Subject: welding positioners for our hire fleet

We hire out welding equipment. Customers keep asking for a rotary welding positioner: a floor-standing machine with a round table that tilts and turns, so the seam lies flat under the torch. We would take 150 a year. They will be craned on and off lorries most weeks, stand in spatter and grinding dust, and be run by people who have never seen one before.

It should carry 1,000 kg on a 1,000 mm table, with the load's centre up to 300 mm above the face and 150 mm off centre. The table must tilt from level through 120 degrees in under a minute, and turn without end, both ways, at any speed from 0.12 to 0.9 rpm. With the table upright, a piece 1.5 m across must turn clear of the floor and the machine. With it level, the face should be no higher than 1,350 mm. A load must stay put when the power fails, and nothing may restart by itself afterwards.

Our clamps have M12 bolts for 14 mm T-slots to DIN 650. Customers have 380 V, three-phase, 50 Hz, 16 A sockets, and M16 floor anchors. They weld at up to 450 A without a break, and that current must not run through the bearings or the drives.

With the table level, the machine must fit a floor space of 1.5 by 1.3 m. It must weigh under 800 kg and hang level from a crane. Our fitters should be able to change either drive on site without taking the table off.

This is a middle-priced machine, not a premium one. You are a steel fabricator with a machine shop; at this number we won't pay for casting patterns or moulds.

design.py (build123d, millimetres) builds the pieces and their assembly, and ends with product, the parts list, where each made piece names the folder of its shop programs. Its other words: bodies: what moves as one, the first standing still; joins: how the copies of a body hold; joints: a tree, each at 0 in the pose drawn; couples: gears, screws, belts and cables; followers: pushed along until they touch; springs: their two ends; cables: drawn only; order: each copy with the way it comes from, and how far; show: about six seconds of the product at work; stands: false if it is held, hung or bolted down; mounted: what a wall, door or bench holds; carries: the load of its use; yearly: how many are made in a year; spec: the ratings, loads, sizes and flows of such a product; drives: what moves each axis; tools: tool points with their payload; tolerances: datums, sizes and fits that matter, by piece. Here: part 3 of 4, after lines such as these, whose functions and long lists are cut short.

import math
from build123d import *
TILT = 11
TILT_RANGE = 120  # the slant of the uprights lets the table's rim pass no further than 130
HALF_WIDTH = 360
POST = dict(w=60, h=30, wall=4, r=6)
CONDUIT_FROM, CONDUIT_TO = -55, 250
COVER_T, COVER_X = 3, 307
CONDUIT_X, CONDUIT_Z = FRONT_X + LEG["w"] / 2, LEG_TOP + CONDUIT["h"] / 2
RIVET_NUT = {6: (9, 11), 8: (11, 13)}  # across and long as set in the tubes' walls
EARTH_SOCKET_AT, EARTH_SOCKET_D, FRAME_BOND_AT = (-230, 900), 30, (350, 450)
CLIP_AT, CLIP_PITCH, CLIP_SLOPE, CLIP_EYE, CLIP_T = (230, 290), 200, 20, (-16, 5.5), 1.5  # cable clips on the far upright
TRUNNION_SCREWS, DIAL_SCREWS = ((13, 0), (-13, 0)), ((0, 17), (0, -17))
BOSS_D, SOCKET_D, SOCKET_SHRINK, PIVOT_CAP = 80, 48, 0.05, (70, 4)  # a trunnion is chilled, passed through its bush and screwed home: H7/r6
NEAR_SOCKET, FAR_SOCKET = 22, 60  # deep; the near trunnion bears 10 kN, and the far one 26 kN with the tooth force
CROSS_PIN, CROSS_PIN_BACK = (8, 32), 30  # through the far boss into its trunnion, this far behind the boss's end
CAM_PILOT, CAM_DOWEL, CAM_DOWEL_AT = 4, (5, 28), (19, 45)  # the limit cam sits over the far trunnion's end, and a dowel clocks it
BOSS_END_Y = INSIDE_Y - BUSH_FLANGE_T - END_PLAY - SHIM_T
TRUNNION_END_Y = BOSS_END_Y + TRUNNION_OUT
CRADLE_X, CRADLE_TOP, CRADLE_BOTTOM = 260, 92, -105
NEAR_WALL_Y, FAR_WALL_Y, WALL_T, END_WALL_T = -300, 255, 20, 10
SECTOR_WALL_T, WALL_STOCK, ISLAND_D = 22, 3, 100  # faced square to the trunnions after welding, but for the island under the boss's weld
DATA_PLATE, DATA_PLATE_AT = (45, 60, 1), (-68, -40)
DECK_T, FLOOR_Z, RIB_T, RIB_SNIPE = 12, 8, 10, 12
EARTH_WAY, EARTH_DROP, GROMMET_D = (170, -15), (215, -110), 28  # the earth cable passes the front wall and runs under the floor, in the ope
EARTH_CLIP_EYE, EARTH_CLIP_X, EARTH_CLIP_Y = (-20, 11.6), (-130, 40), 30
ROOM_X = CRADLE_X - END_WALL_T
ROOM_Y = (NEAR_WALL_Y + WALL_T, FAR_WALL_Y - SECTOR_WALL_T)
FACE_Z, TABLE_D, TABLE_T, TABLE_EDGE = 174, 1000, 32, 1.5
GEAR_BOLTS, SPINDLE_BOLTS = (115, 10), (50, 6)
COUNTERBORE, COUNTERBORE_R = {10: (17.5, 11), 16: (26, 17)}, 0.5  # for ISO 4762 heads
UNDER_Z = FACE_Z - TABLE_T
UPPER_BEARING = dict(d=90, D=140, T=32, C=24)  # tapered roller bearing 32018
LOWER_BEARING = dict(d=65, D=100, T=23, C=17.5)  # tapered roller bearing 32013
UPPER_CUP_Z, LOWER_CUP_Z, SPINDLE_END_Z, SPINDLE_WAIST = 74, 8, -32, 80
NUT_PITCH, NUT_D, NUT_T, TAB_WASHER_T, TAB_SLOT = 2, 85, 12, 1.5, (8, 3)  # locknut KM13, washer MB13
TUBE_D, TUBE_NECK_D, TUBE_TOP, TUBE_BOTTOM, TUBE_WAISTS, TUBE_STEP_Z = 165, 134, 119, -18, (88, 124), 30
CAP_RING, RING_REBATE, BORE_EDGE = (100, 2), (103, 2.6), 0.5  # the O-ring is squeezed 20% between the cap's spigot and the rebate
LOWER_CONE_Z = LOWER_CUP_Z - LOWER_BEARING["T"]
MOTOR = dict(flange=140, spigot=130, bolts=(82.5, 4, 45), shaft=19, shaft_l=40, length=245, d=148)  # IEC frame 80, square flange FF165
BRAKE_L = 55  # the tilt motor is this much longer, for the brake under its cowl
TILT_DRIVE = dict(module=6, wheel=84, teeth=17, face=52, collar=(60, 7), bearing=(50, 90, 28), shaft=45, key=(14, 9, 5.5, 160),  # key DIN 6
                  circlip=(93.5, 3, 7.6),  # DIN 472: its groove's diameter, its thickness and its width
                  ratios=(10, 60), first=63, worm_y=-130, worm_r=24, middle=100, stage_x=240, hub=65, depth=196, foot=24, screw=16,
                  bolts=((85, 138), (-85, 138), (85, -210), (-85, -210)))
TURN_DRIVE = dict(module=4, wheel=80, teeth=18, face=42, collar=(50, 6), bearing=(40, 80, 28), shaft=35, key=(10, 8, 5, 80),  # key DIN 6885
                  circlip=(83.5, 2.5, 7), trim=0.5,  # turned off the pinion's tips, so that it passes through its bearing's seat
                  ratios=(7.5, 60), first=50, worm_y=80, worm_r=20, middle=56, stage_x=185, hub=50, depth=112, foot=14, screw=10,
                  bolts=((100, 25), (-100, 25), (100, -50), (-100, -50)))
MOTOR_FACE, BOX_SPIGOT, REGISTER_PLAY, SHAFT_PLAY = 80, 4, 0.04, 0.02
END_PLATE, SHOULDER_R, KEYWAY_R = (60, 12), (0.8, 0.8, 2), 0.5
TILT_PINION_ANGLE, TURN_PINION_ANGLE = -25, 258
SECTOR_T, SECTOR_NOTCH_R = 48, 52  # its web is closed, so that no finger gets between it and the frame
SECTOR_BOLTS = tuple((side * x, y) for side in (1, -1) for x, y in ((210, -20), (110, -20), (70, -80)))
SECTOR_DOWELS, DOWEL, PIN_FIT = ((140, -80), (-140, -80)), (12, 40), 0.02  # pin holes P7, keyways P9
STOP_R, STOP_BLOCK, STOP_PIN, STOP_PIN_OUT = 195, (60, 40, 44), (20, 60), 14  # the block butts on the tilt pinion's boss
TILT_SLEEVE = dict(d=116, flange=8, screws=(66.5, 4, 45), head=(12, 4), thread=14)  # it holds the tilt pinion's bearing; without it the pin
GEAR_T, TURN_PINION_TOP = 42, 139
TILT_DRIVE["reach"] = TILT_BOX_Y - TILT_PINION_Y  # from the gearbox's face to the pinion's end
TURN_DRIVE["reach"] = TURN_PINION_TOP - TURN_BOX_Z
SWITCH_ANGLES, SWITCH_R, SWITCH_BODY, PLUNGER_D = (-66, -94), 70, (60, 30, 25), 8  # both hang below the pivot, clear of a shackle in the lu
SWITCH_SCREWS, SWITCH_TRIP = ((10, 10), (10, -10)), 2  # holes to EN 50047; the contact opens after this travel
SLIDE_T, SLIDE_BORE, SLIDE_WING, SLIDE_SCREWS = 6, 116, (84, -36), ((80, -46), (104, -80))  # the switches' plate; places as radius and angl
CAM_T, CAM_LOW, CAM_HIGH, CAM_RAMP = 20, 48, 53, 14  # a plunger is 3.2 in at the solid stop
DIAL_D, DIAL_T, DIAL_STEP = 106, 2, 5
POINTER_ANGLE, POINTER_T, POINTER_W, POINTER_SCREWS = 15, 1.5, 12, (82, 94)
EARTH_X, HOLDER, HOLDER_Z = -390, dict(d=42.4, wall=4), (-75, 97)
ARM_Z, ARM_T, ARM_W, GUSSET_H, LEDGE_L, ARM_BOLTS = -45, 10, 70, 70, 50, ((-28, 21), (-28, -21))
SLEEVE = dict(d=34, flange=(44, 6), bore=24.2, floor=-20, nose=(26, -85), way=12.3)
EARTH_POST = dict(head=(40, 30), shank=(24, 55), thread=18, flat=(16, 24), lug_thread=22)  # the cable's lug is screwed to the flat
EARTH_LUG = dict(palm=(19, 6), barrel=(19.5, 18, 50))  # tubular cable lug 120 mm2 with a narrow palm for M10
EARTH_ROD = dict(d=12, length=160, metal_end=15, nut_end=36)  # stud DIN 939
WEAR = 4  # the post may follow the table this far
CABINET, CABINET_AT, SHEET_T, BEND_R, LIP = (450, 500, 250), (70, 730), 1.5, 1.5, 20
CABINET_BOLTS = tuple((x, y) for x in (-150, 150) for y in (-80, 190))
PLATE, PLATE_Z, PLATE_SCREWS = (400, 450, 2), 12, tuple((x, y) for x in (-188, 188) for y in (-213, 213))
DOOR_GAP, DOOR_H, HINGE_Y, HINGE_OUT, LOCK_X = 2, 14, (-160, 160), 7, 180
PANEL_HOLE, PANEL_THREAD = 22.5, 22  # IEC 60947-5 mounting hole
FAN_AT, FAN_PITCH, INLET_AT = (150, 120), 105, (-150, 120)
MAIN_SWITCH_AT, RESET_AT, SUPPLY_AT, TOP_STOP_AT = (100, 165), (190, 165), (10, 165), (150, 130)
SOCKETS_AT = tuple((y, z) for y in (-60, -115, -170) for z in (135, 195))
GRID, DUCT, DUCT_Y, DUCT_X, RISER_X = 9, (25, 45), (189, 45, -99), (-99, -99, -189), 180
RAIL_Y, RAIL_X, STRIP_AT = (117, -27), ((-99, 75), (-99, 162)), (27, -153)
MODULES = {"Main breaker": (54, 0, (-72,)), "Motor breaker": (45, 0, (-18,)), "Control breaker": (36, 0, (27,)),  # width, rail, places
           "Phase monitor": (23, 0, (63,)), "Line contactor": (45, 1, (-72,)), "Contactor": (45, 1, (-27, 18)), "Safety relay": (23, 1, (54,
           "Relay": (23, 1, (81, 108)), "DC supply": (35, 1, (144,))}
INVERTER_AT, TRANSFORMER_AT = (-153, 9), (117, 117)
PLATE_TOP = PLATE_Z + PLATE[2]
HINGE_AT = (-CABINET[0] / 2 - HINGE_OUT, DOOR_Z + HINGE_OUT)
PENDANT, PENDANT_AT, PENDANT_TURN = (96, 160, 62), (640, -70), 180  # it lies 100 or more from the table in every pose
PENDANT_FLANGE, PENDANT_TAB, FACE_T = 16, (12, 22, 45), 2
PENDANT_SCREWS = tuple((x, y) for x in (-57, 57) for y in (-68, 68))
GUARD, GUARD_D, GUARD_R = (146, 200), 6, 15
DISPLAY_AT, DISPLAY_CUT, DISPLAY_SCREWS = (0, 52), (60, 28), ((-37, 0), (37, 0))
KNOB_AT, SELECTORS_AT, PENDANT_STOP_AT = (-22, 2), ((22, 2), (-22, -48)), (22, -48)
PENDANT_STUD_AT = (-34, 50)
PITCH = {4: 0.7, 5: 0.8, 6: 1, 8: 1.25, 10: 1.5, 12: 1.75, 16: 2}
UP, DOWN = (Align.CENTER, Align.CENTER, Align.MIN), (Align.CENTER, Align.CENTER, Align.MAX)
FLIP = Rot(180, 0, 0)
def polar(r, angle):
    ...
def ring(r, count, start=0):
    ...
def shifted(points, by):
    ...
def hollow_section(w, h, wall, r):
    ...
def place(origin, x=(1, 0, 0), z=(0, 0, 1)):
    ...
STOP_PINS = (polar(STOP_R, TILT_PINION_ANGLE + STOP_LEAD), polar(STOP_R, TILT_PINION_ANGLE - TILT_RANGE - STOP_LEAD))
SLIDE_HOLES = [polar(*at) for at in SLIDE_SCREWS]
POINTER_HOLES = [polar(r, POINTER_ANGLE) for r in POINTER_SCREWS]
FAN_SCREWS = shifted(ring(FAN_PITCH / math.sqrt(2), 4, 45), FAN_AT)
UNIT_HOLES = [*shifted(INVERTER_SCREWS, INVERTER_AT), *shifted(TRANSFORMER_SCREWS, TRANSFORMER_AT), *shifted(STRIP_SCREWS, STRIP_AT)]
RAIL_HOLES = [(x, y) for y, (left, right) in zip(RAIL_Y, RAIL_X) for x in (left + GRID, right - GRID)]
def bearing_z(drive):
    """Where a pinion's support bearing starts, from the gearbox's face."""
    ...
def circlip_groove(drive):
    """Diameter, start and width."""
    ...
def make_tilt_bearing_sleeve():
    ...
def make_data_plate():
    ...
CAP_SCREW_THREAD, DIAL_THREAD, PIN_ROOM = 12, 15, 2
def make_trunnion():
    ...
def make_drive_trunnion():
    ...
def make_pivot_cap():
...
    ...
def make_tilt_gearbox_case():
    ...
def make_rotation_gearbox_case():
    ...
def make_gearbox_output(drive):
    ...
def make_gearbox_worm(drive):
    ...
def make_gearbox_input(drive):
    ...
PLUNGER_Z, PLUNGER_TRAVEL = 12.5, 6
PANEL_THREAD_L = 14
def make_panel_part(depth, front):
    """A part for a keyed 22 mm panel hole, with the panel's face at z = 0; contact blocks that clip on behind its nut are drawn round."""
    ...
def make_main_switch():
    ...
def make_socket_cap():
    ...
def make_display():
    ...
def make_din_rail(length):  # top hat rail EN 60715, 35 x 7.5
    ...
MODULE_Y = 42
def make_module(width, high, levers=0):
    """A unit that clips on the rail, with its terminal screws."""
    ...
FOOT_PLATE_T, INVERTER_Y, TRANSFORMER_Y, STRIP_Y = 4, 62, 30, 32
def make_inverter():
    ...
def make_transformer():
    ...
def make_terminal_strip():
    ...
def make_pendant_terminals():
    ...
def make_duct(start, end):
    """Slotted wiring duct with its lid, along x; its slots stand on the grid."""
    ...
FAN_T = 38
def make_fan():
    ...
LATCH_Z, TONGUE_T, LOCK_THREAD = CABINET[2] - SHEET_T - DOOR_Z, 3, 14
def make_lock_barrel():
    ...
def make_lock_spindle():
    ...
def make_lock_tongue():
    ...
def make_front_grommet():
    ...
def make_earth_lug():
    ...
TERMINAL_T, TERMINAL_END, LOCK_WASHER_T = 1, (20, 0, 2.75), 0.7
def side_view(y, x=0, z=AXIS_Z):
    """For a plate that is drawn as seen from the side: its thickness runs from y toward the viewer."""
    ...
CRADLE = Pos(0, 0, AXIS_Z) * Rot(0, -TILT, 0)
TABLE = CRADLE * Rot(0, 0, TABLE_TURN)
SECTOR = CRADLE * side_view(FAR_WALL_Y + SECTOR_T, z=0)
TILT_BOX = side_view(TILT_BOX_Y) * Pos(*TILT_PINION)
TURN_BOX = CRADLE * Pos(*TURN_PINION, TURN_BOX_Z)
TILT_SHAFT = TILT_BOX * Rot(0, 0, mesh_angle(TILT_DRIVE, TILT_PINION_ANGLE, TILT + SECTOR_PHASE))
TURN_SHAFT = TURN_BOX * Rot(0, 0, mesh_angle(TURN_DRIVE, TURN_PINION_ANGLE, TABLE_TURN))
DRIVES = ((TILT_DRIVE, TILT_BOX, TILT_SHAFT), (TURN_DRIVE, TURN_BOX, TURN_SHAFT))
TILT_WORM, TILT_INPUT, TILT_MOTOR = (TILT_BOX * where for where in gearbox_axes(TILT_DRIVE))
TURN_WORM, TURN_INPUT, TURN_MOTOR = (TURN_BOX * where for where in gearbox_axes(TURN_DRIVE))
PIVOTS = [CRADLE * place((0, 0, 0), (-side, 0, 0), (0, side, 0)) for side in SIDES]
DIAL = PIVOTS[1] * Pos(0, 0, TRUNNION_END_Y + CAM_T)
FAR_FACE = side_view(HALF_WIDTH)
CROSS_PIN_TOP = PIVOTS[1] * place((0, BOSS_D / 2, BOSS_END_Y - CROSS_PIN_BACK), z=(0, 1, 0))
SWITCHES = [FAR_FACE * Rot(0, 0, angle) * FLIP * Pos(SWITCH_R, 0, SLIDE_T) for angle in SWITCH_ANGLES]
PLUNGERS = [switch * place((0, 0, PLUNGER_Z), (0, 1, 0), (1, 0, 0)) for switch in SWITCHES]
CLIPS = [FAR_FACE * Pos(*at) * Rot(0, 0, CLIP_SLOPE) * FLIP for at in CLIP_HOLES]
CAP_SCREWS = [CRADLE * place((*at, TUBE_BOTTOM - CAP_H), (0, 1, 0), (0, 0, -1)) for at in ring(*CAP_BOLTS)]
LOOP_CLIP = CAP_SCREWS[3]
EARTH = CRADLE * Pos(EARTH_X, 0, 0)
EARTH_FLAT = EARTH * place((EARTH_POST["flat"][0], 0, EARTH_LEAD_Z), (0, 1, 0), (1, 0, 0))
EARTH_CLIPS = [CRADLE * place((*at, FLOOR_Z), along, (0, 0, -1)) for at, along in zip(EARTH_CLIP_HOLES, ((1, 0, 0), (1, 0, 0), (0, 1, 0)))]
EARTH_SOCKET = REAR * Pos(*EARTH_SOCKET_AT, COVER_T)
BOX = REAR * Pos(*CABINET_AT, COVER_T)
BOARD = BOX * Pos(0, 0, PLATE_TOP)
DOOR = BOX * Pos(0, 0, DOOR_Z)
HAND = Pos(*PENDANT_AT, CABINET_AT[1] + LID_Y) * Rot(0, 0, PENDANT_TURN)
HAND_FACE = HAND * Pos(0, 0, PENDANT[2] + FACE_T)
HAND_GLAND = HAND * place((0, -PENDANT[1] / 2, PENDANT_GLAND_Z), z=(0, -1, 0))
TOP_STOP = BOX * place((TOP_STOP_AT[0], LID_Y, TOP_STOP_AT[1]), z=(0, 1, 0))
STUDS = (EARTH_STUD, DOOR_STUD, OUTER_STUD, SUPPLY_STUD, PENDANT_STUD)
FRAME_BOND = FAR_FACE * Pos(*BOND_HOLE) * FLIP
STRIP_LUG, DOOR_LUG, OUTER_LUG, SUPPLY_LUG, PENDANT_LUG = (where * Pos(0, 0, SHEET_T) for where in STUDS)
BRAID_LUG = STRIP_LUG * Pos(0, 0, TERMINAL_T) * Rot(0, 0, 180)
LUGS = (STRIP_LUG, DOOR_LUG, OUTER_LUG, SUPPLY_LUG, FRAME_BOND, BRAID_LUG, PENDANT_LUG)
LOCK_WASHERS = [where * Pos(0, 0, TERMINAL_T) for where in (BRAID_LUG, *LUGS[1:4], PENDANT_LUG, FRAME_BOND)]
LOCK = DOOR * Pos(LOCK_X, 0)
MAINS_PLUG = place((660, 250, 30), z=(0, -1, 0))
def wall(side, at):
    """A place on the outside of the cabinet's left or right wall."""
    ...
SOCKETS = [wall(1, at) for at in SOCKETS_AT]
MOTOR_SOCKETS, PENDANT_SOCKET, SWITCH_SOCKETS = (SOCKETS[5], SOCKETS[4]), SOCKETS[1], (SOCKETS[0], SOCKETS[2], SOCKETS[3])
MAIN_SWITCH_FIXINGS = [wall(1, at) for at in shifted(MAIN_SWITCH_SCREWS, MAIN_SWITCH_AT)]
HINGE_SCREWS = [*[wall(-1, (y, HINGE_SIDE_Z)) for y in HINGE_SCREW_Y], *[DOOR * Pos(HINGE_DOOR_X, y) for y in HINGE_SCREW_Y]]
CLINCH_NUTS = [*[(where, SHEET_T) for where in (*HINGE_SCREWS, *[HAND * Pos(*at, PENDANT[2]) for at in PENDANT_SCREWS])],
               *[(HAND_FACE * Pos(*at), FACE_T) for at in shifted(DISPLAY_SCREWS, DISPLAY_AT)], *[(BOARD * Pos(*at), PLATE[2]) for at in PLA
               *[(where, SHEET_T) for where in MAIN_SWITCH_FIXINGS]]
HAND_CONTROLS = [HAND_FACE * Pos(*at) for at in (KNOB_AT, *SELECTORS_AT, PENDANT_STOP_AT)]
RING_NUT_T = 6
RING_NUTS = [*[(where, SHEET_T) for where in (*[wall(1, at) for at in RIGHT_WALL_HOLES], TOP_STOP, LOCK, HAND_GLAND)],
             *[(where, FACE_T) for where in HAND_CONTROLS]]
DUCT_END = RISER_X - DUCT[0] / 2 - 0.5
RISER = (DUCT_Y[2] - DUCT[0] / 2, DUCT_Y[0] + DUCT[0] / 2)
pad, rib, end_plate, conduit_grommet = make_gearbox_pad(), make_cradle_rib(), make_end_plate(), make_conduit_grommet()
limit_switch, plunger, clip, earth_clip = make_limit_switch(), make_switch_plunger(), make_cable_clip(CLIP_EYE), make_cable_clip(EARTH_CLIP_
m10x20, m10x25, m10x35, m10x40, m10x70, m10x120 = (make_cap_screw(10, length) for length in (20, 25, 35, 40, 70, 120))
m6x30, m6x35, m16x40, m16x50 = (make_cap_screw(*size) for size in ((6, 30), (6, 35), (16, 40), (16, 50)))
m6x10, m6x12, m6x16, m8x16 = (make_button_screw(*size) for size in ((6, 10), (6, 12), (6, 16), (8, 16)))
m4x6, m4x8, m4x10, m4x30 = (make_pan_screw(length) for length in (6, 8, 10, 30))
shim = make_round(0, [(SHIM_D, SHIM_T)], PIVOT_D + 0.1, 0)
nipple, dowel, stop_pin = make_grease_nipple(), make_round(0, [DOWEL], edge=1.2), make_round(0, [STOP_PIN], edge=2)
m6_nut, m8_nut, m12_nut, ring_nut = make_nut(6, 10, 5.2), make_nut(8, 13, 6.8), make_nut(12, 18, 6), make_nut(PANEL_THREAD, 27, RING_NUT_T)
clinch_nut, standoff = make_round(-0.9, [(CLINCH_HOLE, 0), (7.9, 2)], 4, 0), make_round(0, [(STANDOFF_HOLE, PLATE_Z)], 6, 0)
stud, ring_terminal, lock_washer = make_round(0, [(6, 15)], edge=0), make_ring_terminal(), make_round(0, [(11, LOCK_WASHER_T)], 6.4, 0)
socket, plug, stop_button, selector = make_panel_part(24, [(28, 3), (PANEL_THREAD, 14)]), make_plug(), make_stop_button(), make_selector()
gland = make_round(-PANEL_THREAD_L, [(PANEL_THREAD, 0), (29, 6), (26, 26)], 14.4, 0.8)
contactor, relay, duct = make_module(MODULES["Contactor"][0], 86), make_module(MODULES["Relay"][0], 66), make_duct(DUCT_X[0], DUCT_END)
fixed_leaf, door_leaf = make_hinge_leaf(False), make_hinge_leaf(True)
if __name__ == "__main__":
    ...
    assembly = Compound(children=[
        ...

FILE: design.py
        CRADLE * side_view(ROOM_Y[0], z=0) * make_cradle_side(),  # Cradle side-1
        CRADLE * side_view(FAR_WALL_Y, z=0) * make_sector_wall(),  # Sector wall-1
        CRADLE * place((-CRADLE_X, 0, 0), (0, 1, 0), (1, 0, 0)) * make_cradle_front(),  # Cradle front-1
        CRADLE * place((-CRADLE_X, *DATA_PLATE_AT), (0, 1, 0), (-1, 0, 0)) * make_data_plate(),  # Data plate-1
        CRADLE * place((ROOM_X, 0, 0), (0, 1, 0), (1, 0, 0)) * make_cradle_back(),  # Cradle back-1
        CRADLE * Pos(0, 0, CRADLE_TOP - DECK_T) * make_cradle_deck(),  # Cradle deck-1
        CRADLE * Pos(0, 0, FLOOR_Z) * make_cradle_floor(),  # Cradle floor-1
        *[CRADLE * side_view(RIB_T / 2, x, FLOOR_Z + DECK_T) * rib for x in (-ROOM_X, TUBE_D / 2)],  # Cradle rib
        CRADLE * make_spindle_tube(),  # Spindle tube-1
        TURN_BOX * make_rotation_pinion_boss(),  # Rotation pinion boss-1
        CRADLE * Rot(0, 0, TURN_PINION_ANGLE + 180) * Pos(-GEAR_GUARD_SHIFT, 0, CRADLE_TOP) * make_gear_guard(),  # Gear guard-1
        PIVOTS[0] * Pos(0, 0, -ROOM_Y[0]) * make_near_trunnion_boss(),  # Near trunnion boss-1
        PIVOTS[1] * Pos(0, 0, ROOM_Y[1]) * make_far_trunnion_boss(),  # Far trunnion boss-1
        *[pivot * Pos(0, 0, BOSS_END_Y) * shim for pivot in PIVOTS],  # Pivot shim
        PIVOTS[0] * Pos(0, 0, BOSS_END_Y - NEAR_SOCKET) * make_trunnion(),  # Trunnion-1
        *[PIVOTS[0] * Pos(*at, TRUNNION_END_Y - COUNTERBORE[10][1]) * m10x70 for at in TRUNNION_SCREWS],  # Trunnion screw
        PIVOTS[1] * Pos(0, 0, BOSS_END_Y - FAR_SOCKET) * make_drive_trunnion(),  # Drive trunnion-1
        *[PIVOTS[1] * Pos(*at, TRUNNION_END_Y + CAM_PILOT - COUNTERBORE[10][1]) * m10x120 for at in TRUNNION_SCREWS],  # Drive trunnion screw
        CROSS_PIN_TOP * Pos(0, 0, -CROSS_PIN[1]) * make_round(0, [CROSS_PIN], edge=0.8),  # Cross pin-1
        PIVOTS[0] * Pos(0, 0, TRUNNION_END_Y) * make_pivot_cap(),  # Pivot cap-1
        *[PIVOTS[0] * Pos(*at, TRUNNION_END_Y + PIVOT_CAP[1]) * m6x12 for at in DIAL_SCREWS],  # Pivot cap screw
        SECTOR * make_tilt_sector(),  # Tilt sector-1
        *[SECTOR * Pos(*at, COUNTERBORE[16][1]) * FLIP * m16x50 for at in SECTOR_BOLTS],  # Sector screw
        *[SECTOR * Pos(*at, SECTOR_T + SECTOR_WALL_T - PIN_ROOM - DOWEL[1]) * dowel for at in SECTOR_DOWELS],  # Sector dowel
        *[SECTOR * Pos(*at, -STOP_PIN_OUT) * stop_pin for at in STOP_PINS],  # Stop pin

        CRADLE * Pos(0, 0, UPPER_CUP_Z) * make_taper_ring(**UPPER_BEARING, cone=False),  # Upper bearing cup-1
        CRADLE * Pos(0, 0, UPPER_CUP_Z) * make_taper_ring(**UPPER_BEARING, cone=True),  # Upper bearing cone-1
        CRADLE * Pos(0, 0, LOWER_CUP_Z) * FLIP * make_taper_ring(**LOWER_BEARING, cone=False),  # Lower bearing cup-1
        CRADLE * Pos(0, 0, LOWER_CUP_Z) * FLIP * make_taper_ring(**LOWER_BEARING, cone=True),  # Lower bearing cone-1
        CRADLE * Pos(0, 0, TUBE_TOP) * FLIP * make_shaft_seal(),  # Shaft seal-1
        TABLE * make_spindle(),  # Spindle-1
        TABLE * Pos(0, 0, LOWER_CONE_Z - TAB_WASHER_T) * make_tab_washer(),  # Tab washer-1
        TABLE * Pos(0, 0, LOWER_CONE_Z - TAB_WASHER_T - NUT_T) * make_locknut(),  # Locknut-1
        CRADLE * Pos(0, 0, TUBE_BOTTOM + RING_REBATE[1] / 2) * make_o_ring(*CAP_RING),  # Cap O-ring-1
        CRADLE * Pos(0, 0, TUBE_BOTTOM) * make_spindle_cap(),  # Spindle cap-1
        *[where * m6x35 for where in (*CAP_SCREWS[:3], LOOP_CLIP * Pos(0, 0, CLIP_T))],  # Cap screw
        TABLE * Pos(0, 0, UNDER_Z) * make_table(),  # Table-1
        TABLE * Pos(0, 0, UNDER_Z - GEAR_T) * make_bull_gear(),  # Bull gear-1
        *[TABLE * Pos(*at, UNDER_Z - GEAR_T + COUNTERBORE[16][1]) * FLIP * m16x50 for at in ring(*GEAR_BOLTS)],  # Bull gear screw
        *[TABLE * Pos(*at, FACE_Z - COUNTERBORE[10][1]) * m10x40 for at in ring(*SPINDLE_BOLTS)],  # Table screw

        TILT_BOX * make_tilt_gearbox_case(),  # Tilt gearbox case-1
        TILT_SHAFT * make_gearbox_output(TILT_DRIVE),  # Tilt gearbox output-1
        TILT_WORM * make_gearbox_worm(TILT_DRIVE),  # Tilt gearbox worm-1
        TILT_INPUT * make_gearbox_input(TILT_DRIVE),  # Tilt gearbox input-1
        *[TILT_BOX * Pos(*at, -TILT_DRIVE["foot"]) * FLIP * m16x40 for at in TILT_DRIVE["bolts"]],  # Tilt gearbox screw
        TILT_SHAFT * make_tilt_pinion(),  # Tilt pinion-1
        TILT_SHAFT * make_key(TILT_DRIVE),  # Tilt key-1
        TILT_SHAFT * Pos(0, 0, BOX_SPIGOT) * make_tilt_spacer(),  # Tilt spacer-1
        TILT_BOX * Pos(0, 0, bearing_z(TILT_DRIVE)) * make_roller_ring(*TILT_DRIVE["bearing"], inner=False),  # Tilt bearing outer-1
        TILT_BOX * Pos(0, 0, bearing_z(TILT_DRIVE)) * make_roller_ring(*TILT_DRIVE["bearing"], inner=True),  # Tilt bearing inner-1
        TILT_BOX * Pos(0, 0, circlip_groove(TILT_DRIVE)[1]) * make_circlip(TILT_DRIVE),  # Tilt circlip-1
        TILT_BOX * make_tilt_bearing_sleeve(),  # Tilt bearing sleeve-1
        *[TILT_BOX * Pos(*at, TILT_SLEEVE["head"][1]) * FLIP * m6x16 for at in ring(*TILT_SLEEVE["screws"])],  # Sleeve screw
        TURN_BOX * make_rotation_gearbox_case(),  # Rotation gearbox case-1
        TURN_SHAFT * make_gearbox_output(TURN_DRIVE),  # Rotation gearbox output-1
        TURN_WORM * make_gearbox_worm(TURN_DRIVE),  # Rotation gearbox worm-1
        TURN_INPUT * make_gearbox_input(TURN_DRIVE),  # Rotation gearbox input-1
        *[TURN_BOX * Pos(*at, -TURN_DRIVE["foot"]) * FLIP * m10x25 for at in TURN_DRIVE["bolts"]],  # Rotation gearbox screw
        TURN_SHAFT * make_rotation_pinion(),  # Rotation pinion-1
        TURN_SHAFT * make_key(TURN_DRIVE),  # Rotation key-1
        TURN_SHAFT * Pos(0, 0, BOX_SPIGOT) * make_rotation_spacer(),  # Rotation spacer-1
        TURN_BOX * Pos(0, 0, bearing_z(TURN_DRIVE)) * make_roller_ring(*TURN_DRIVE["bearing"], inner=False),  # Rotation bearing outer-1
        TURN_BOX * Pos(0, 0, bearing_z(TURN_DRIVE)) * make_roller_ring(*TURN_DRIVE["bearing"], inner=True),  # Rotation bearing inner-1
        TURN_BOX * Pos(0, 0, circlip_groove(TURN_DRIVE)[1]) * make_circlip(TURN_DRIVE),  # Rotation circlip-1
        *[shaft * Pos(0, 0, -drive["depth"] - END_PLATE[1]) * end_plate for drive, _, shaft in DRIVES],  # End plate
        *[shaft * Pos(0, 0, -drive["depth"] - END_PLATE[1]) * FLIP * m10x25 for drive, _, shaft in DRIVES],  # End screw with thread lock
        TILT_MOTOR * make_motor_stator(BRAKE_L),  # Brake motor stator-1
        TILT_MOTOR * make_motor_rotor(BRAKE_L),  # Brake motor rotor-1
        TURN_MOTOR * make_motor_stator(),  # Motor stator-1
        TURN_MOTOR * make_motor_rotor(),  # Motor rotor-1
        *[motor * Pos(*at, -10) * FLIP * m10x20 for motor in (TILT_MOTOR, TURN_MOTOR) for at in ring(*MOTOR["bolts"])],  # Motor screw with thread lock

        CRADLE * side_view(TRUNNION_END_Y + CAM_T, z=0) * make_limit_cam(),  # Limit cam-1
        DIAL * make_angle_dial(),  # Angle dial-1
        DIAL * Pos(*polar(*CAM_DOWEL_AT), DIAL_T - CAM_DOWEL[1]) * make_round(0, [CAM_DOWEL], edge=0.5),  # Cam dowel-1
        *[DIAL * Pos(*at, DIAL_T) * m6x30 for at in DIAL_SCREWS],  # Dial screw
        FAR_FACE * Rot(0, 0, POINTER_ANGLE) * FLIP * make_pointer(),  # Pointer-1
        *[FAR_FACE * Pos(*at, -POINTER_T) * FLIP * m4x8 for at in POINTER_HOLES],  # Pointer screw
        FAR_FACE * Pos(0, 0, -SLIDE_T) * make_switch_plate(),  # Switch plate-1
        *[FAR_FACE * Pos(*at, -SLIDE_T) * FLIP * m6x12 for at in SLIDE_HOLES],  # Setting screw
        *[switch * limit_switch for switch in SWITCHES],  # Limit switch
        *[where * plunger for where in PLUNGERS],  # Switch plunger
        *[switch * Pos(*at, SWITCH_BODY[2]) * m4x30 for switch in SWITCHES for at in SWITCH_SCREWS],  # Switch screw
        *[where * clip for where in (*CLIPS, LOOP_CLIP)],  # Cable clip
        *[where * Pos(0, 0, CLIP_T) * m6x10 for where in (*CLIPS, *EARTH_CLIPS)],  # Clip screw

        CRADLE * Pos(-CRADLE_X, 0, ARM_Z - ARM_T) * make_earth_ledge(),  # Earth ledge-1
        EARTH * Pos(0, 0, ARM_Z) * make_earth_arm(),  # Earth arm-1
        EARTH * side_view(ARM_T / 2, z=ARM_Z + ARM_T) * make_earth_gusset(),  # Earth gusset-1
        EARTH * Pos(0, 0, HOLDER_Z[0]) * make_earth_holder(),  # Earth holder-1
        *[CRADLE * Pos(x - CRADLE_X, y, ARM_Z + ARM_T) * m10x35 for x, y in ARM_BOLTS],  # Earth arm screw
        EARTH * make_earth_sleeve(),  # Earth sleeve-1
        EARTH * Pos(0, 0, SLEEVE["floor"]) * make_earth_spring(),  # Earth spring-1
        EARTH * make_earth_post(),  # Earth post-1
        EARTH * Pos(0, 0, EARTH_POST["shank"][1]) * make_round(-EARTH_ROD["length"], [(EARTH_ROD["d"], EARTH_ROD["metal_end"])], edge=1),  # Earth rod-1
        *[EARTH * Pos(0, 0, SLEEVE["nose"][1] - WEAR - 6 * k) * m12_nut for k in (1, 2)],  # Earth post nut
        CRADLE * place((-CRADLE_X, *EARTH_WAY), (0, 1, 0), (1, 0, 0)) * make_front_grommet(),  # Front grommet-1
        EARTH_FLAT * make_earth_lug(),  # Earth lug-1
        EARTH_FLAT * Pos(0, 0, EARTH_LUG["palm"][1]) * make_round(0, [(20, 2)], 10.5, 0),  # Earth lug washer-1
        EARTH_FLAT * Pos(0, 0, EARTH_LUG["palm"][1] + 2) * m10x25,  # Earth lug screw-1
        *[where * earth_clip for where in EARTH_CLIPS],  # Earth cable clip
        EARTH_SOCKET * make_round(-40, [(24, -PANEL_THREAD_L), (EARTH_SOCKET_D, 0), (44, 22)], edge=0.8),  # Earth socket-1
        EARTH_SOCKET * Pos(0, 0, -COVER_T) * FLIP * make_nut(EARTH_SOCKET_D, 41, RING_NUT_T),  # Earth socket nut-1

        BOX * make_cabinet_shell(),  # Cabinet shell-1
        BOX * place((0, LID_Y, 0), z=(0, -1, 0)) * make_cabinet_top(),  # Cabinet top-1
        BOX * place((0, -LID_Y, 0), (-1, 0, 0), (0, 1, 0)) * make_cabinet_bottom(),  # Cabinet bottom-1
        *[BOX * Pos(*at, SHEET_T) * m8x16 for at in CABINET_BOLTS],  # Cabinet screw
        *[BOX * Pos(*at, -COVER_T) * FLIP * m8_nut for at in CABINET_BOLTS],  # Cabinet nut
        *[BOX * Pos(*at) * standoff for at in PLATE_SCREWS],  # Standoff
        BOX * Pos(0, 0, PLATE_Z) * make_mounting_plate(),  # Mounting plate-1
        *[BOARD * Pos(*at) * m6x10 for at in PLATE_SCREWS],  # Plate screw
        BOARD * Pos(RAIL_X[0][0], RAIL_Y[0]) * make_din_rail(RAIL_X[0][1] - RAIL_X[0][0]),  # Upper rail-1
        BOARD * Pos(RAIL_X[1][0], RAIL_Y[1]) * make_din_rail(RAIL_X[1][1] - RAIL_X[1][0]),  # Lower rail-1
        BOARD * Pos(*INVERTER_AT) * make_inverter(),  # Inverter-1
        BOARD * Pos(*TRANSFORMER_AT) * make_transformer(),  # Transformer-1
        BOARD * Pos(*STRIP_AT) * make_terminal_strip(),  # Terminal strip-1
        *[BOARD * Pos(*at, FOOT_PLATE_T) * m4x8 for at in UNIT_HOLES],  # Switchgear screw
        *[BOARD * Pos(*at, 1) * m4x6 for at in RAIL_HOLES],  # Rail screw with thread lock
        BOARD * Pos(*MODULES["Main breaker"][2], RAIL_Y[0]) * make_module(MODULES["Main breaker"][0], 72, 3),  # Main breaker-1

        BOARD * Pos(*MODULES["Motor breaker"][2], RAIL_Y[0]) * make_module(MODULES["Motor breaker"][0], 72, 2),  # Motor breaker-1
        BOARD * Pos(*MODULES["Control breaker"][2], RAIL_Y[0]) * make_module(MODULES["Control breaker"][0], 72, 2),  # Control breaker-1
        BOARD * Pos(*MODULES["Phase monitor"][2], RAIL_Y[0]) * make_module(MODULES["Phase monitor"][0], 90),  # Phase monitor-1
        BOARD * Pos(*MODULES["Line contactor"][2], RAIL_Y[1]) * make_module(MODULES["Line contactor"][0], 86),  # Line contactor-1
        BOARD * Pos(*MODULES["Safety relay"][2], RAIL_Y[1]) * make_module(MODULES["Safety relay"][0], 114),  # Safety relay-1
        *[BOARD * Pos(x, RAIL_Y[1]) * contactor for x in MODULES["Contactor"][2]],  # Contactor
        *[BOARD * Pos(x, RAIL_Y[1]) * relay for x in MODULES["Relay"][2]],  # Relay
        BOARD * Pos(*MODULES["DC supply"][2], RAIL_Y[1]) * make_module(MODULES["DC supply"][0], 100),  # DC supply-1
        *[BOARD * Pos(0, y) * duct for y in DUCT_Y[:2]],  # Short duct
        BOARD * Pos(0, DUCT_Y[2]) * make_duct(DUCT_X[2], DUCT_END),  # Long duct-1
        BOARD * Pos(RISER_X, 0) * Rot(0, 0, 90) * make_duct(*RISER),  # Riser duct-1
        wall(-1, FAN_AT) * Pos(0, 0, -SHEET_T - FAN_T) * make_fan(),  # Fan-1
        *[wall(-1, at) * m4x10 for at in FAN_SCREWS],  # Fan screw
        wall(-1, INLET_AT) * Pos(0, 0, -SHEET_T) * Box(104, 104, 8, align=DOWN),  # Filter mat-1
        wall(1, MAIN_SWITCH_AT) * make_main_switch(),  # Main switch-1
        *[where * Pos(0, 0, 5) * m4x10 for where in MAIN_SWITCH_FIXINGS],  # Main switch screw
        wall(1, RESET_AT) * make_panel_part(36, [(29, 5), (24, 12)]),  # Reset button-1
        *[where * gland for where in (wall(1, SUPPLY_AT), HAND_GLAND)],  # Cable gland
        *[where * socket for where in MOTOR_SOCKETS],  # Motor socket
        *[where * Pos(0, 0, 3) * plug for where in MOTOR_SOCKETS],  # Motor plug
        PENDANT_SOCKET * socket,  # Pendant socket-1
        PENDANT_SOCKET * Pos(0, 0, 3) * plug,  # Pendant plug-1
        *[where * socket for where in SWITCH_SOCKETS],  # Switch socket
        *[where * Pos(0, 0, 3) * plug for where in SWITCH_SOCKETS[:2]],  # Switch plug
        SWITCH_SOCKETS[2] * Pos(0, 0, 3) * make_socket_cap(),  # Socket cap-1
        MAINS_PLUG * make_round(0, [(34, 30), (52, 95), (60, 102), (54, 140)], edge=2),  # Mains plug-1
        *[where * stop_button for where in (TOP_STOP, HAND_CONTROLS[3])],  # Stop button
        *[where * Pos(0, 0, -sheet - RING_NUT_T) * ring_nut for where, sheet in RING_NUTS],  # Ring nut
        DOOR * make_cabinet_door(),  # Cabinet door-1
        DOOR * Pos(0, 0, -SHEET_T) * extrude(hollow_section(CABINET[0] - 12, CABINET[1] - 12, 12, 14), SHEET_T - DOOR_H - DOOR_GAP),  # Door seal-1
        *[BOX * place((HINGE_AT[0], y, HINGE_AT[1]), (0, 0, -1), (0, -1, 0)) * fixed_leaf for y in HINGE_Y],  # Fixed hinge leaf
        *[BOX * place((HINGE_AT[0], y, HINGE_AT[1]), (1, 0, 0), (0, 1, 0)) * door_leaf for y in HINGE_Y],  # Door hinge leaf
        *[where * Pos(0, 0, 3) * m4x8 for where in HINGE_SCREWS],  # Hinge screw
        *[where * Pos(0, 0, -sheet) * FLIP * clinch_nut for where, sheet in CLINCH_NUTS],  # Clinch nut
        LOCK * make_lock_barrel(),  # Lock barrel-1
        LOCK * make_lock_spindle(),  # Lock spindle-1
        LOCK * Pos(0, 0, LATCH_Z) * make_lock_tongue(),  # Lock tongue-1
        LOCK * Pos(0, 0, LATCH_Z - TONGUE_T) * FLIP * m6x12,  # Lock screw with thread lock-1
        *[where * stud for where in STUDS],  # Bonding stud
        *[where * ring_terminal for where in LUGS],  # Ring terminal
        *[where * lock_washer for where in LOCK_WASHERS],  # Lock washer
        *[where * Pos(0, 0, LOCK_WASHER_T) * m6_nut for where in LOCK_WASHERS[:5]],  # Bonding nut
        LOCK_WASHERS[5] * Pos(0, 0, LOCK_WASHER_T) * m6x10,  # Bonding screw-1

        HAND * make_pendant_box(),  # Pendant box-1
        HAND * Pos(0, PENDANT_BLOCK_Y, SHEET_T) * make_pendant_terminals(),  # Pendant terminals-1
        HAND * Pos(0, 0, PENDANT[2]) * make_pendant_face(),  # Pendant face-1
        HAND * Pos(0, 0, PENDANT[2] + GUARD_D / 2) * make_pendant_guard(),  # Pendant guard-1
        *[HAND_FACE * Pos(*at) * m4x6 for at in PENDANT_SCREWS],  # Pendant screw
        HAND_FACE * Pos(*DISPLAY_AT) * make_display(),  # Speed display-1
        *[HAND_FACE * Pos(*at, 4) * m4x8 for at in shifted(DISPLAY_SCREWS, DISPLAY_AT)],  # Display screw
        HAND_CONTROLS[0] * make_panel_part(36, [(29, 6), (24, 22)]),  # Speed knob-1
        HAND_CONTROLS[1] * selector,  # Rotation selector-1
        HAND_CONTROLS[2] * selector,  # Tilt selector-1
    ])


# ================================================================ cables
WORLD = Location()


def point(where, *at):
    return (where * Pos(*at)).position if at else where.position


def way(where, *along):
    return point(where, *along) - where.position


def laid(body, where, points, bend):
    """A cable's way on one body: straight runs, and bends of that radius."""
    points = [point(where, *p) for p in points]
    ways = [(b - a).normalized() for a, b in zip(points, points[1:])]
    through = [[body, points[0], ways[0]]]
    for corner, before, after in zip(points[1:], ways, ways[1:]):
        back = bend * math.tan(math.radians(before.get_angle(after)) / 2)
        through += [[body, corner - before * back, before], [body, corner + after * back, after]] if back > 0.01 else []
    return through + [[body, points[-1], ways[-1]]]


def cable(d, through, colour="black"):
    return {"d": d, "finish": f"{colour} rubber", "through": through}


def terminal(name, offset, side, copy=0):
    """Where a wire leaves a unit on a rail, and the duct that it goes into; side is 1 above and -1 below."""
    _, rail, places = MODULES[name]
    return places[copy] + GRID * offset, RAIL_Y[rail] + side * MODULE_Y, DUCT_Y[rail + (side < 0)]


def strip_top(offset):
    return STRIP_AT[0] + GRID * offset, STRIP_AT[1] + STRIP_Y, DUCT_Y[2]


def inverter_foot(offset):
    return INVERTER_AT[0] + GRID * offset, INVERTER_AT[1] - INVERTER_Y, DUCT_Y[2]


def transformer(offset, side):
    return TRANSFORMER_AT[0] + GRID * offset, TRANSFORMER_AT[1] + side * TRANSFORMER_Y, DUCT_Y[side < 0]


def wires(start, end, cores, colour):
    riser = [] if start[2] == end[2] else [(RISER_X, start[2]), (RISER_X, end[2])]
    corners = dict.fromkeys([start[:2], (start[0], start[2]), *riser, (end[0], end[2]), end[:2]])
    return [cable(2.5, laid("frame", BOARD, [(*p, 20 + 5 * core) for p in corners], 8), colour) for core in range(cores)]


def from_strip(offset, d, points, colour="grey"):
    """A cable from the lower row of terminals, up over the switchgear."""
    x, y, z = STRIP_AT[0] + GRID * offset, STRIP_AT[1] - STRIP_Y, PLATE_TOP + 25
    return cable(d, laid("frame", BOX, [(x, y, z), (x, -215, z), (x, -215, points[0][2]), (x, *points[0][1:]), *points], 3.3 * d), colour)


def lead(lug, out=0, up=0):
    """A point of the wire that is crimped into a ring terminal."""
    return tuple(point(lug, *Vector(TERMINAL_END) + Vector(out, 0, up)))


def to_plug(k, points):
    """The last runs of a cable that ends in a plug."""
    end = point(SOCKETS[k], 0, 0, 59)
    return [*points, (end.X, points[-1][1], end.Z), end]


def pendant_wires(at, depth, cores):
    start, level = PENDANT_BLOCK_Y + math.copysign(PENDANT_BLOCK[1] / 2, at[1] - PENDANT_BLOCK_Y), 10
    points = [(at[0], start, level), (*at, level), (*at, PENDANT[2] + FACE_T - depth)]
    return [cable(2, laid("frame", HAND * Pos(4 * core - 2 * (cores - 1), 0), points, 8), "blue") for core in range(cores)]


TILT_GLAND, HAND_LEAD = point(TILT_MOTOR, *MOTOR_GLAND), point(HAND, 0, PENDANT_BLOCK_Y - PENDANT_BLOCK[1] / 2, PENDANT_GLAND_Z)
SWITCH_LEADS = [[point(plunger, 0, 0, SWITCH_BODY[0] + out) for out in (12, 31)] for plunger in PLUNGERS]
SWITCH_Y = HALF_WIDTH + SLIDE_T + PLUNGER_Z
SUPPLY = point(wall(1, SUPPLY_AT))
SOCKET_TERMINALS = (-5, -7, -4, -3, 8, 9)
EARTH_LEAD = (EARTH_X + EARTH_POST["flat"][0] + EARTH_LUG["barrel"][0] / 2 - 0.5, EARTH_LUG["barrel"][2], EARTH_LEAD_Z)
EARTH_RUN_Z = FLOOR_Z - EARTH_CLIP_EYE[1]
RESET_LOOP = [(("Safety relay", 0, 1), ("Line contactor", -2, 1)), (("Line contactor", 2, 1), ("Contactor", -2, 1)),
              (("Contactor", 2, 1), ("Contactor", -2, 1, 1)), (("Contactor", 2, 1, 1), ("Relay", -1, 1)), (("Relay", 1, 1), ("Relay", -1, 1, 1)),
              (("Relay", 1, 1, 1), ("Safety relay", 1, 1))]

# Rails:
#   380 V 3~ 50 Hz, 6 A: mains plug, gland, main switch, terminal strip, main breaker 10 A, phase monitor (sequence and failure).
#     Tilt motor, 2 A and 10 A at starting: motor breaker, line contactor, two interlocked reversing contactors, terminal strip, socket 6, 4 x 0.75 mm2.
#       Springs close its brake; a rectifier in its terminal box lifts it while the motor draws current.
#     Rotation motor, 2 A: inverter (2.7 A, vector control, 7 to 75 Hz, torque limit, dynamic braking), terminal strip, socket 5, 4 x 0.75 mm2.
#       The cable runs through the conduit; its loop hangs from a clip near the tilt axis, and has 90 to spare at full tilt.
#   220 V 1~, 0.45 A: control breaker, transformer 100 VA with its fuse; it feeds the DC supply.
#   24 V DC, 2.1 A: DC supply; it feeds the coils of contactors and relays, the fan, the reset button's lamp and the pendant (socket 2).
#     The phase monitor's contact feeds the safety relay, so nothing runs with two phases swapped or one lost.
#     Each stop button opens both channels of the safety relay; that cuts the tilt selector's feed and both safe torque off inputs of the inverter.
#     The reset button acts through break contacts of all three contactors and both relays, in series.
#       So a stop or a mains failure is reset only with the rotation selector at 0 and no contactor welded: nothing restarts unasked.
#     The rotation selector pulls in relay 1 for forward or relay 2 for reverse; each closes its own run input of the inverter.
#       Their common passes socket 4, which takes a foot switch or its bridged cap. The knob sets the speed, and the inverter feeds the display.
#     The tilt selector gives one direction while it is held. That passes its limit switch (socket 1 or 3) and the other contactor's break contact,
#       then pulls in its own contactor and, through a diode terminal, the line contactor: selector, limit and stop each open two contactors in series.
#   Protective earth: the supply's core has a stud of its own; a second feeds the door and the strip's earth terminals.
#     These earth the inverter, both motors, the transformer's core and one end of its 220 V winding, the DC supply's case and its 0 V, and the pendant.
#     A strap from the outer stud earths the frame. Paint is masked under every ring terminal.
#   Welding return, 500 A in continuous duty: table, earth post, lug, 120 mm2 cable, earth socket; it passes no bearing or gear.
# Wires that share a duct are drawn on one line, and bridges between neighbouring terminals are left out
cables = [
    cable(8, [*laid("frame", WORLD, [*to_plug(4, [point(CLIPS[0], -100, *CLIP_EYE), point(CLIPS[1], 110, *CLIP_EYE), (550, 425, 480)])[::-1],
                                     (120, 320, 170), (CONDUIT_X, 300, CONDUIT_Z), (CONDUIT_X, CONDUIT_FROM - 5, CONDUIT_Z)], 32),
              ["frame", (140, -125, 110), (-0.85, -0.35, -0.4)], ["frame", (35, -130, 42), (-0.85, 0.4, 0)], ["frame", (-35, -105, 170), (-0.1, 0.15, 1)],
              ["frame", (-25, -80, 420), (0.12, 0.05, 1)], ["frame", (25, -72, 720), (0.15, 0, 1)],
              *laid("cradle", WORLD, [point(LOOP_CLIP, -31, CLIP_EYE[0], 70), point(LOOP_CLIP, -31, *CLIP_EYE), point(LOOP_CLIP, 110, *CLIP_EYE),
                                      point(TURN_MOTOR, *Vector(MOTOR_GLAND) - Vector(0, 55)), point(TURN_MOTOR, *MOTOR_GLAND)], 25)]),
    cable(8, laid("frame", WORLD, to_plug(5, [TILT_GLAND, TILT_GLAND - Vector(35, 0), (TILT_GLAND.X - 35, TILT_GLAND.Y, point(SOCKETS[5]).Z)]), 30)),
    cable(6, laid("frame", WORLD, to_plug(0, [*SWITCH_LEADS[0], (148, SWITCH_Y, 635), (480, SWITCH_Y, 635), (520, 410, 660)]), 19)),
    cable(6, laid("frame", WORLD, to_plug(2, [*SWITCH_LEADS[1], (138, SWITCH_Y, 622), (480, SWITCH_Y, 622), (520, 410, 615)]), 19)),
    cable(14, laid("frame", WORLD, to_plug(1, [HAND_LEAD, (HAND_LEAD.X, 90, HAND_LEAD.Z), (700, 250, HAND_LEAD.Z), (700, 590, HAND_LEAD.Z),
                                               (700, 590, 300), (700, 480, 300)]), 48)),
    cable(14, laid("frame", WORLD, [point(MAINS_PLUG), (660, 400, 30), (710, 400, 200), (710, 400, SUPPLY.Z), (SUPPLY.X, 400, SUPPLY.Z),
                                    SUPPLY + Vector(0, -105, 0),
                                    SUPPLY + Vector(0, -105, MAIN_SWITCH_AT[0] - SUPPLY_AT[0]), point(wall(1, MAIN_SWITCH_AT), 0, 0, -62)], 42.5)),
    cable(20, [["earth post", point(CRADLE, *EARTH_LEAD), way(CRADLE, 0, 1, 0)],
               *laid("cradle", CRADLE, [(EARTH_LEAD[0], EARTH_WAY[0] - 70, EARTH_LEAD_Z - 2), (EARTH_LEAD[0], EARTH_WAY[0], EARTH_LEAD_Z - 8),
                                        (EARTH_LEAD[0] + 40, *EARTH_WAY), (30 - ROOM_X, *EARTH_WAY), (EARTH_CLIP_X[0] - 30, EARTH_WAY[0], EARTH_RUN_Z),
                                        (EARTH_DROP[0], EARTH_WAY[0], EARTH_RUN_Z), (*EARTH_DROP, EARTH_RUN_Z), (*EARTH_DROP, CRADLE_BOTTOM)], 70),
               ["frame", (270, -105, 720), (0.1, 0, -1)], ["frame", (280, -190, 630), (0.1, -1, 0)], ["frame", (285, -275, 740), (0, 0.2, 1)],
               ["frame", point(EARTH_SOCKET, 0, 0, -40), (1, 0, 0)]]),
    *wires(strip_top(10), terminal("Main breaker", 0, 1), 3, "black"),
    *wires(terminal("Main breaker", 2, -1), terminal("Motor breaker", -1, -1), 3, "black"),
    *wires(terminal("Main breaker", 1, -1), terminal("Control breaker", 0, -1), 2, "black"),
    *wires(terminal("Main breaker", 0, -1), inverter_foot(-2), 3, "black"),
    *wires(terminal("Main breaker", -2, -1), terminal("Phase monitor", 0, -1), 3, "black"),
    *wires(terminal("Motor breaker", 0, 1), terminal("Line contactor", 0, 1), 3, "black"),
    *wires(terminal("Line contactor", 0, -1), terminal("Contactor", -1, 1), 3, "black"),
    *wires(terminal("Contactor", 1, 1), terminal("Contactor", -1, 1, 1), 3, "black"),
    *wires(terminal("Contactor", 1, -1), terminal("Contactor", -1, -1, 1), 3, "black"),
    *wires(terminal("Contactor", 0, -1, 1), strip_top(9), 3, "black"),
    *wires(inverter_foot(-1), strip_top(8), 3, "black"),
    *wires(terminal("Control breaker", 0, 1), transformer(0, 1), 2, "red"),
    *wires(transformer(0, -1), terminal("DC supply", 0, 1), 2, "red"),
    *wires(strip_top(6), inverter_foot(-3), 1, "green"),
    *wires(strip_top(5), transformer(1, -1), 1, "green"),
    *wires(strip_top(5), terminal("DC supply", 1, 1), 1, "green"),
    *wires(strip_top(4), terminal("DC supply", 1, -1), 1, "green"),  # earths the 0 V
    *wires(terminal("DC supply", 0, -1), strip_top(2), 2, "blue"),
    *wires(strip_top(-10), terminal("Phase monitor", -1, 1), 2, "blue"),
    *wires(terminal("Phase monitor", 1, 1), terminal("Safety relay", -1, 1), 2, "blue"),
    *wires(terminal("Safety relay", 0, -1), strip_top(1), 4, "blue"),  # the stop buttons' two channels
    *wires(terminal("Safety relay", 1, -1), strip_top(0), 3, "blue"),  # reset button, and the tilt selector's feed
    *wires(terminal("Safety relay", -1, -1), inverter_foot(3), 3, "blue"),  # safe torque off
    *[wire for start, end in RESET_LOOP for wire in wires(terminal(*start), terminal(*end), 1, "blue")],
    *wires(terminal("Line contactor", -2, -1), strip_top(-6), 2, "blue"),  # the five coils
    *wires(terminal("Contactor", -1, -1), strip_top(-5), 2, "blue"),
    *wires(terminal("Contactor", -2, -1, 1), strip_top(-4), 2, "blue"),
    *wires(terminal("Relay", 1, -1), strip_top(-1), 2, "blue"),
    *wires(terminal("Relay", 1, -1, 1), strip_top(-2), 2, "blue"),
    *wires(terminal("Relay", 0, -1), inverter_foot(1), 2, "blue"),  # forward
    *wires(terminal("Relay", 0, -1, 1), inverter_foot(2), 2, "blue"),  # reverse
    *wires(terminal("Relay", 0, 1, 1), strip_top(-3), 2, "blue"),  # foot switch
    *wires(strip_top(-7), inverter_foot(0), 4, "blue"),  # knob and display
    *[from_strip(k, 6, [(SIDE_X - 24, *at)]) for k, at in zip(SOCKET_TERMINALS, SOCKETS_AT)],
    from_strip(0, 5, [(SIDE_X - 36, *RESET_AT)]),
    from_strip(1, 5, [(TOP_STOP_AT[0], 150, TOP_STOP_AT[1] - 8), (TOP_STOP_AT[0], LID_Y - 40, TOP_STOP_AT[1])]),
    from_strip(10, 8, [(SIDE_X - 50, MAIN_SWITCH_AT[0], 122), (SIDE_X - 50, MAIN_SWITCH_AT[0], MAIN_SWITCH_AT[1] - 10)]),
    from_strip(-9, 4, [(20 - SIDE_X, -110, FAN_AT[1]), (20 - SIDE_X, FAN_AT[0] - 60, FAN_AT[1])]),
    from_strip(6, 4, [lead(BOX.inverse() * STRIP_LUG, *out) for out in ((22, 62), (22,), ())], "green"),
    cable(3, laid("frame", WORLD, [point(wall(1, SUPPLY_AT), 0, 0, -PANEL_THREAD_L), lead(SUPPLY_LUG, 25, LID_Y + SUPPLY_AT[0] - 4), lead(SUPPLY_LUG, 25),
                                   lead(SUPPLY_LUG)], 12), "green"),
    cable(5, laid("frame", WORLD, [lead(OUTER_LUG), lead(OUTER_LUG, 25), (470, HALF_WIDTH + 12, FRAME_BOND_AT[1]), lead(FRAME_BOND, 25), lead(FRAME_BOND)], 20),
          "green"),
    # The door's braid lies in a loop along the hinged wall, and stays slack however far the door swings.
    cable(4, [["frame", lead(BRAID_LUG), way(BOX, -1, 0.2, 0)], ["frame", point(BOX, -195, -190, 155), way(BOX, 0, 1, 0.1)],
              ["frame", point(BOX, -195, -100, 200), way(BOX, 0, 0, 1)], ["door", lead(DOOR_LUG), way(BOX, 1, -0.5, 0.2)]], "copper"),
    *pendant_wires(KNOB_AT, 36, 3), *pendant_wires(SELECTORS_AT[0], 40, 3), *pendant_wires(SELECTORS_AT[1], 40, 3),
    *pendant_wires(PENDANT_STOP_AT, 40, 4), *pendant_wires(DISPLAY_AT, 24, 3),
    cable(2, laid("frame", WORLD, [lead(PENDANT_LUG), point(HAND, PENDANT_STUD_AT[0], PENDANT_BLOCK_Y + PENDANT_BLOCK[1] / 2, 10)], 8), "green"),
]

# ================================================================ the product
BLUE, GREY, BLACK = "#0a62b4 paint", "#c9cbc6 paint", "blackened steel"
MILD, ALLOY, SHEET = "mild steel S235", "alloy steel 42CrMo4", "steel DC01"
MOTOR_SCREW, LOCK_SCREW = "Motor screw with thread lock", "Lock screw with thread lock"
MOTORS = {"Tilt": ["Brake motor stator-1", "Brake motor rotor-1"], "Rotation": ["Motor stator-1", "Motor rotor-1"]}


def each(name, count, first=1):
    return [f"{name}-{k}" for k in range(first, first + count)]


def one(*names):
    return [f"{name}-1" for name in names]


def made(material, finish, *names, **more):
    return {name: {"folder": name.lower().replace(" ", "_"), "material": material, "finish": finish, **more} for name in names}


def standard(size, *names, finish=BLACK):
    return {name: {"bought": size, "finish": finish} for name in names}


def bought(name, what, finish, grams, material="steel", **more):
    return {name: {"bought": what, "finish": finish, "material": material, "grams": grams, **more}}


def thread(male, d, pitch, where, start, end):
    return {"male": male, "d": d, "pitch": pitch, "from": point(where, 0, 0, start), "to": point(where, 0, 0, end)}


def panel_part(name, what, finish, grams, *more):
    return bought(name, what, finish, grams, "PA6", threads=[thread(True, PANEL_THREAD, 1, WORLD, 0, -PANEL_THREAD_L), *more])


def connector(name, what):
    return {**panel_part(f"{name} socket", f"round socket {what}", "zinc steel", 35, thread(True, PANEL_THREAD, 1, WORLD, 3, 14)),
            **bought(f"{name} plug", f"round plug {what}", "dark grey paint", 55, "zinc", threads=[thread(False, PANEL_THREAD, 1, WORLD, 0, 12)])}


def rivet_nut(name, d, grams):
    return bought(name, f"flush-head rivet nut M{d}", "zinc steel", grams, threads=[thread(False, d, PITCH[d], WORLD, -POST["wall"], -RIVET_NUT[d][1])])


def gearbox(joint, drive, what, material, grams):
    flange = [thread(False, 10, PITCH[10], gearbox_axes(drive)[2] * Pos(*at), 0, 12) for at in ring(*MOTOR["bolts"])]
    return {**bought(f"{joint} gearbox case", what, BLUE, grams[0], material, threads=flange), **bought(f"{joint} gearbox output", what, "steel", grams[1]),
            **bought(f"{joint} gearbox worm", what, "steel", grams[2]), **bought(f"{joint} gearbox input", what, "steel", grams[3])}


def pair(first, second, what, finish, grams, material="steel"):
    return {**bought(first, what, finish, grams[0], material), **bought(second, what, finish, grams[1], material)}


def joined(kind, first, *others):
    return [[first, other, kind] for other in others]


def put(copies, where=None, along=(0, 0, 1), travel=60):
    copies = [copies] if isinstance(copies, str) else copies
    return {"put": copies, "from": way(where, *along), "travel": travel} if where else {"put": copies}


def group(name, *steps):
    return {"group": name, "steps": list(steps)}


def hinge(name, on, where, **more):
    return {"name": name, "type": "hinge", "on": on, "moves": name, "at": point(where), "axis": way(where, 0, 0, 1), **more}


def overall_ratio(drive):
    return drive["wheel"] / drive["teeth"] * drive["ratios"][0] * drive["ratios"][1]


def drive_bodies(joint, k):
    name = joint.lower()
    return {f"{name} pinion": [*one(*[f"{joint} {part}" for part in ("pinion", "key", "spacer", "bearing inner", "gearbox output")]), f"End plate-{k}",
                               f"End screw with thread lock-{k}"],
            f"{name} worm": one(f"{joint} gearbox worm"), f"{name} rotor": [f"{joint} gearbox input-1", MOTORS[joint][1]]}


def drive_joints(name, on, drive, box):
    worm, first, _ = gearbox_axes(drive)
    return [hinge(f"{name} pinion", on, box * Pos(0, 0, -drive["middle"])), hinge(f"{name} worm", on, box * worm), hinge(f"{name} rotor", on, box * first)]


def drive_couples(joint, drive, wheel):
    name = joint.lower()
    return [{"follows": f"{name} pinion", "drive": name, "ratio": -drive["wheel"] / drive["teeth"], "between": one(f"{joint} pinion", wheel)},
            {"follows": f"{name} worm", "drive": f"{name} pinion", "ratio": drive["ratios"][1],
             "between": one(f"{joint} gearbox worm", f"{joint} gearbox output"), "unit": True},
            {"follows": f"{name} rotor", "drive": f"{name} worm", "ratio": drive["ratios"][0],
             "between": one(f"{joint} gearbox input", f"{joint} gearbox worm"), "unit": True}]


def drive_steps(joint, k, drive, box, shaft, *sleeve):
    motor, down = box * gearbox_axes(drive)[2], (0, 0, -1)
    return [group(f"{joint.lower()} pinion", put(f"{joint} pinion-1"), put(one(f"{joint} bearing outer", f"{joint} bearing inner"), box, down, 290),
                  put(f"{joint} spacer-1", box, down, 260), put(f"{joint} key-1", shaft, (1, 0, 0), 15)),
            put(f"@{joint.lower()} pinion", box, down, drive["reach"] + drive["depth"]), *[put(copies, box, down, 290) for copies in sleeve],
            put(f"{joint} circlip-1", box, down, 260),
            group(f"{joint.lower()} gear motor", put(one(*[f"{joint} gearbox {part}" for part in ("case", "output", "worm", "input")])),
                  put(MOTORS[joint], motor, down), put(each(MOTOR_SCREW, 4, 4 * k - 3), motor, down, 320)),
            put(f"@{joint.lower()} gear motor", box, down, 220), put(each(f"{joint} gearbox screw", 4), box, down, 200),
            put(f"End plate-{k}", box, down), put(f"End screw with thread lock-{k}", box, down)]


def bond_steps(lug, k, screw=None):
    return [put(copy, LUGS[lug - 1], travel=25) for copy in (f"Ring terminal-{lug}", f"Lock washer-{k}", screw or f"Bonding nut-{k}")]


def panel_steps(copy, nut, where):
    return [put(copy, where, travel=70), put(f"Ring nut-{nut}", where, (0, 0, -1), 65)]


SIDE_PLATES = one("Side plate", "Drive side plate")
CRADLE_WALLS = one("Cradle side", "Sector wall", "Cradle front", "Cradle back")
RIGHT_WALL_PARTS = [*one("Main switch", "Reset button", "Cable gland", "Pendant socket"), *each("Motor socket", 2), *each("Switch socket", 3)]
HAND_PARTS = [*one("Speed knob", "Rotation selector", "Tilt selector"), "Stop button-2"]
FRONT, BACK, BELOW = (-1, 0, 0), (1, 0, 0), (0, 0, -1)
LEVEL, TIPPED = -TILT, TILT_RANGE - TILT

product = {
    "name": "Two-axis rotary welding positioner, 1000 kg",
    "yearly": 150,
    "pieces": {
        **made(MILD, BLUE, "Foot plate", "Leg", "Nose cap", "Cross member", "Conduit", "Front post", "Brace", "Rear post", "Top rail", "Top tie", "Pivot block",
               "Side plate", "Drive side plate", "Lifting lug", "Gearbox pad", "Tilt pinion boss", "Stop block", "Top cover", "Rear panel",
               "Cradle side", "Sector wall", "Cradle front", "Cradle back", "Cradle deck", "Cradle floor", "Cradle rib", "Spindle tube", "Rotation pinion boss",
               "Near trunnion boss", "Far trunnion boss", "Pivot cap", "Spindle cap", "Earth ledge", "Earth arm", "Earth gusset", "Earth holder"),
        **made(MILD, BLUE, "Gear guard", "Pinion hood"),
        **made(MILD, BLACK, "Limit cam", "End plate", "Tilt spacer", "Rotation spacer", "Switch plate", "Tilt bearing sleeve"),
        **made("structural steel S355", BLACK, "Table"),
        **made("steel C45", BLACK, "Trunnion", "Drive trunnion"),
        **made(ALLOY, BLACK, "Tilt sector", "Bull gear", "Tilt pinion", "Rotation pinion"),
        **made(ALLOY, BLACK, "Spindle", threads=[thread(True, LOWER_BEARING["d"], NUT_PITCH, WORLD, SPINDLE_END_Z, RELIEF_Z)]),
        **made("phosphor bronze", "bronze", "Pivot bush"),
        **made("copper", "copper", "Earth post"),
        **made("phenolic laminate", BLUE, "Earth sleeve"),
        **made("spring steel", BLACK, "Earth spring"),
        **made("aluminium 5052-H32", "#16407e paint", "Name plate"),
        **made("aluminium 5052-H32", "aluminium", "Angle dial", "Data plate"),
        **made(SHEET, "red paint", "Pointer"),
        **made(SHEET, GREY, "Cabinet shell", "Cabinet top", "Cabinet bottom", "Cabinet door", "Pendant box"),
        **made(SHEET, "black paint", "Pendant face"),
        **made(MILD, GREY, "Pendant guard"),
        **made("galvanised steel DX51D", "zinc steel", "Mounting plate"),

        **gearbox("Tilt", TILT_DRIVE, "double worm gearbox 63/130, 600:1, 1600 N m and 3200 at a stall, self-locking at rest, hollow shaft 45", "cast iron",
                  (58000, 13000, 5200, 700)),
        **gearbox("Rotation", TURN_DRIVE, "double worm gearbox 50/80, 450:1, 450 N m, self-locking, hollow shaft 35", "aluminium", (8500, 4200, 2400, 600)),
        **pair("Brake motor stator", "Brake motor rotor", "three-phase brake motor 380 V 750 W 1400 rpm 5.1 N m, frame 80, spring brake 10 N m",
               "#8d9294 paint", (11700, 3700)),
        **pair("Motor stator", "Motor rotor", "three-phase induction motor 380 V 750 W 1400 rpm 5.1 N m, frame 80", "#8d9294 paint", (8200, 3200)),
        **pair("Upper bearing cup", "Upper bearing cone", "tapered roller bearing 32018, 90 x 140 x 32", "steel", (550, 1200)),
        **pair("Lower bearing cup", "Lower bearing cone", "tapered roller bearing 32013, 65 x 100 x 23", "steel", (210, 420)),
        **pair("Tilt bearing outer", "Tilt bearing inner", "sealed spherical roller bearing BS2-2210-2RS, 50 x 90 x 28", "steel", (280, 420)),
        **pair("Rotation bearing outer", "Rotation bearing inner", "sealed spherical roller bearing BS2-2208-2RS, 40 x 80 x 28", "steel", (230, 340)),
        **bought("Tilt circlip", "circlip DIN 472 90 x 3", BLACK, 36, "spring steel", flexible=True),
        **bought("Rotation circlip", "circlip DIN 472 80 x 2.5", BLACK, 24, "spring steel", flexible=True),
        **bought("Shaft seal", "radial shaft seal DIN 3760 120 x 140 x 12", "black rubber", 70, "rubber NBR"),
        **bought("Locknut", "bearing locknut KM13 M65x2", "steel", 200, threads=[thread(False, LOWER_BEARING["d"], NUT_PITCH, WORLD, 0, NUT_T)]),
        **bought("Earth rod", "stud DIN 939 M12 x 160", "zinc steel", 155, threads=[thread(True, 12, PITCH[12], WORLD, 0, EARTH_ROD["metal_end"]),
                 thread(True, 12, PITCH[12], WORLD, EARTH_ROD["nut_end"] - EARTH_ROD["length"], -EARTH_ROD["length"])]),
        **bought("Tab washer", "tab washer MB13", "steel", 25),
        **bought("Tilt key", "parallel key DIN 6885 A 14 x 9 x 160", "steel", 155),
        **bought("Rotation key", "parallel key DIN 6885 A 10 x 8 x 80", "steel", 49),
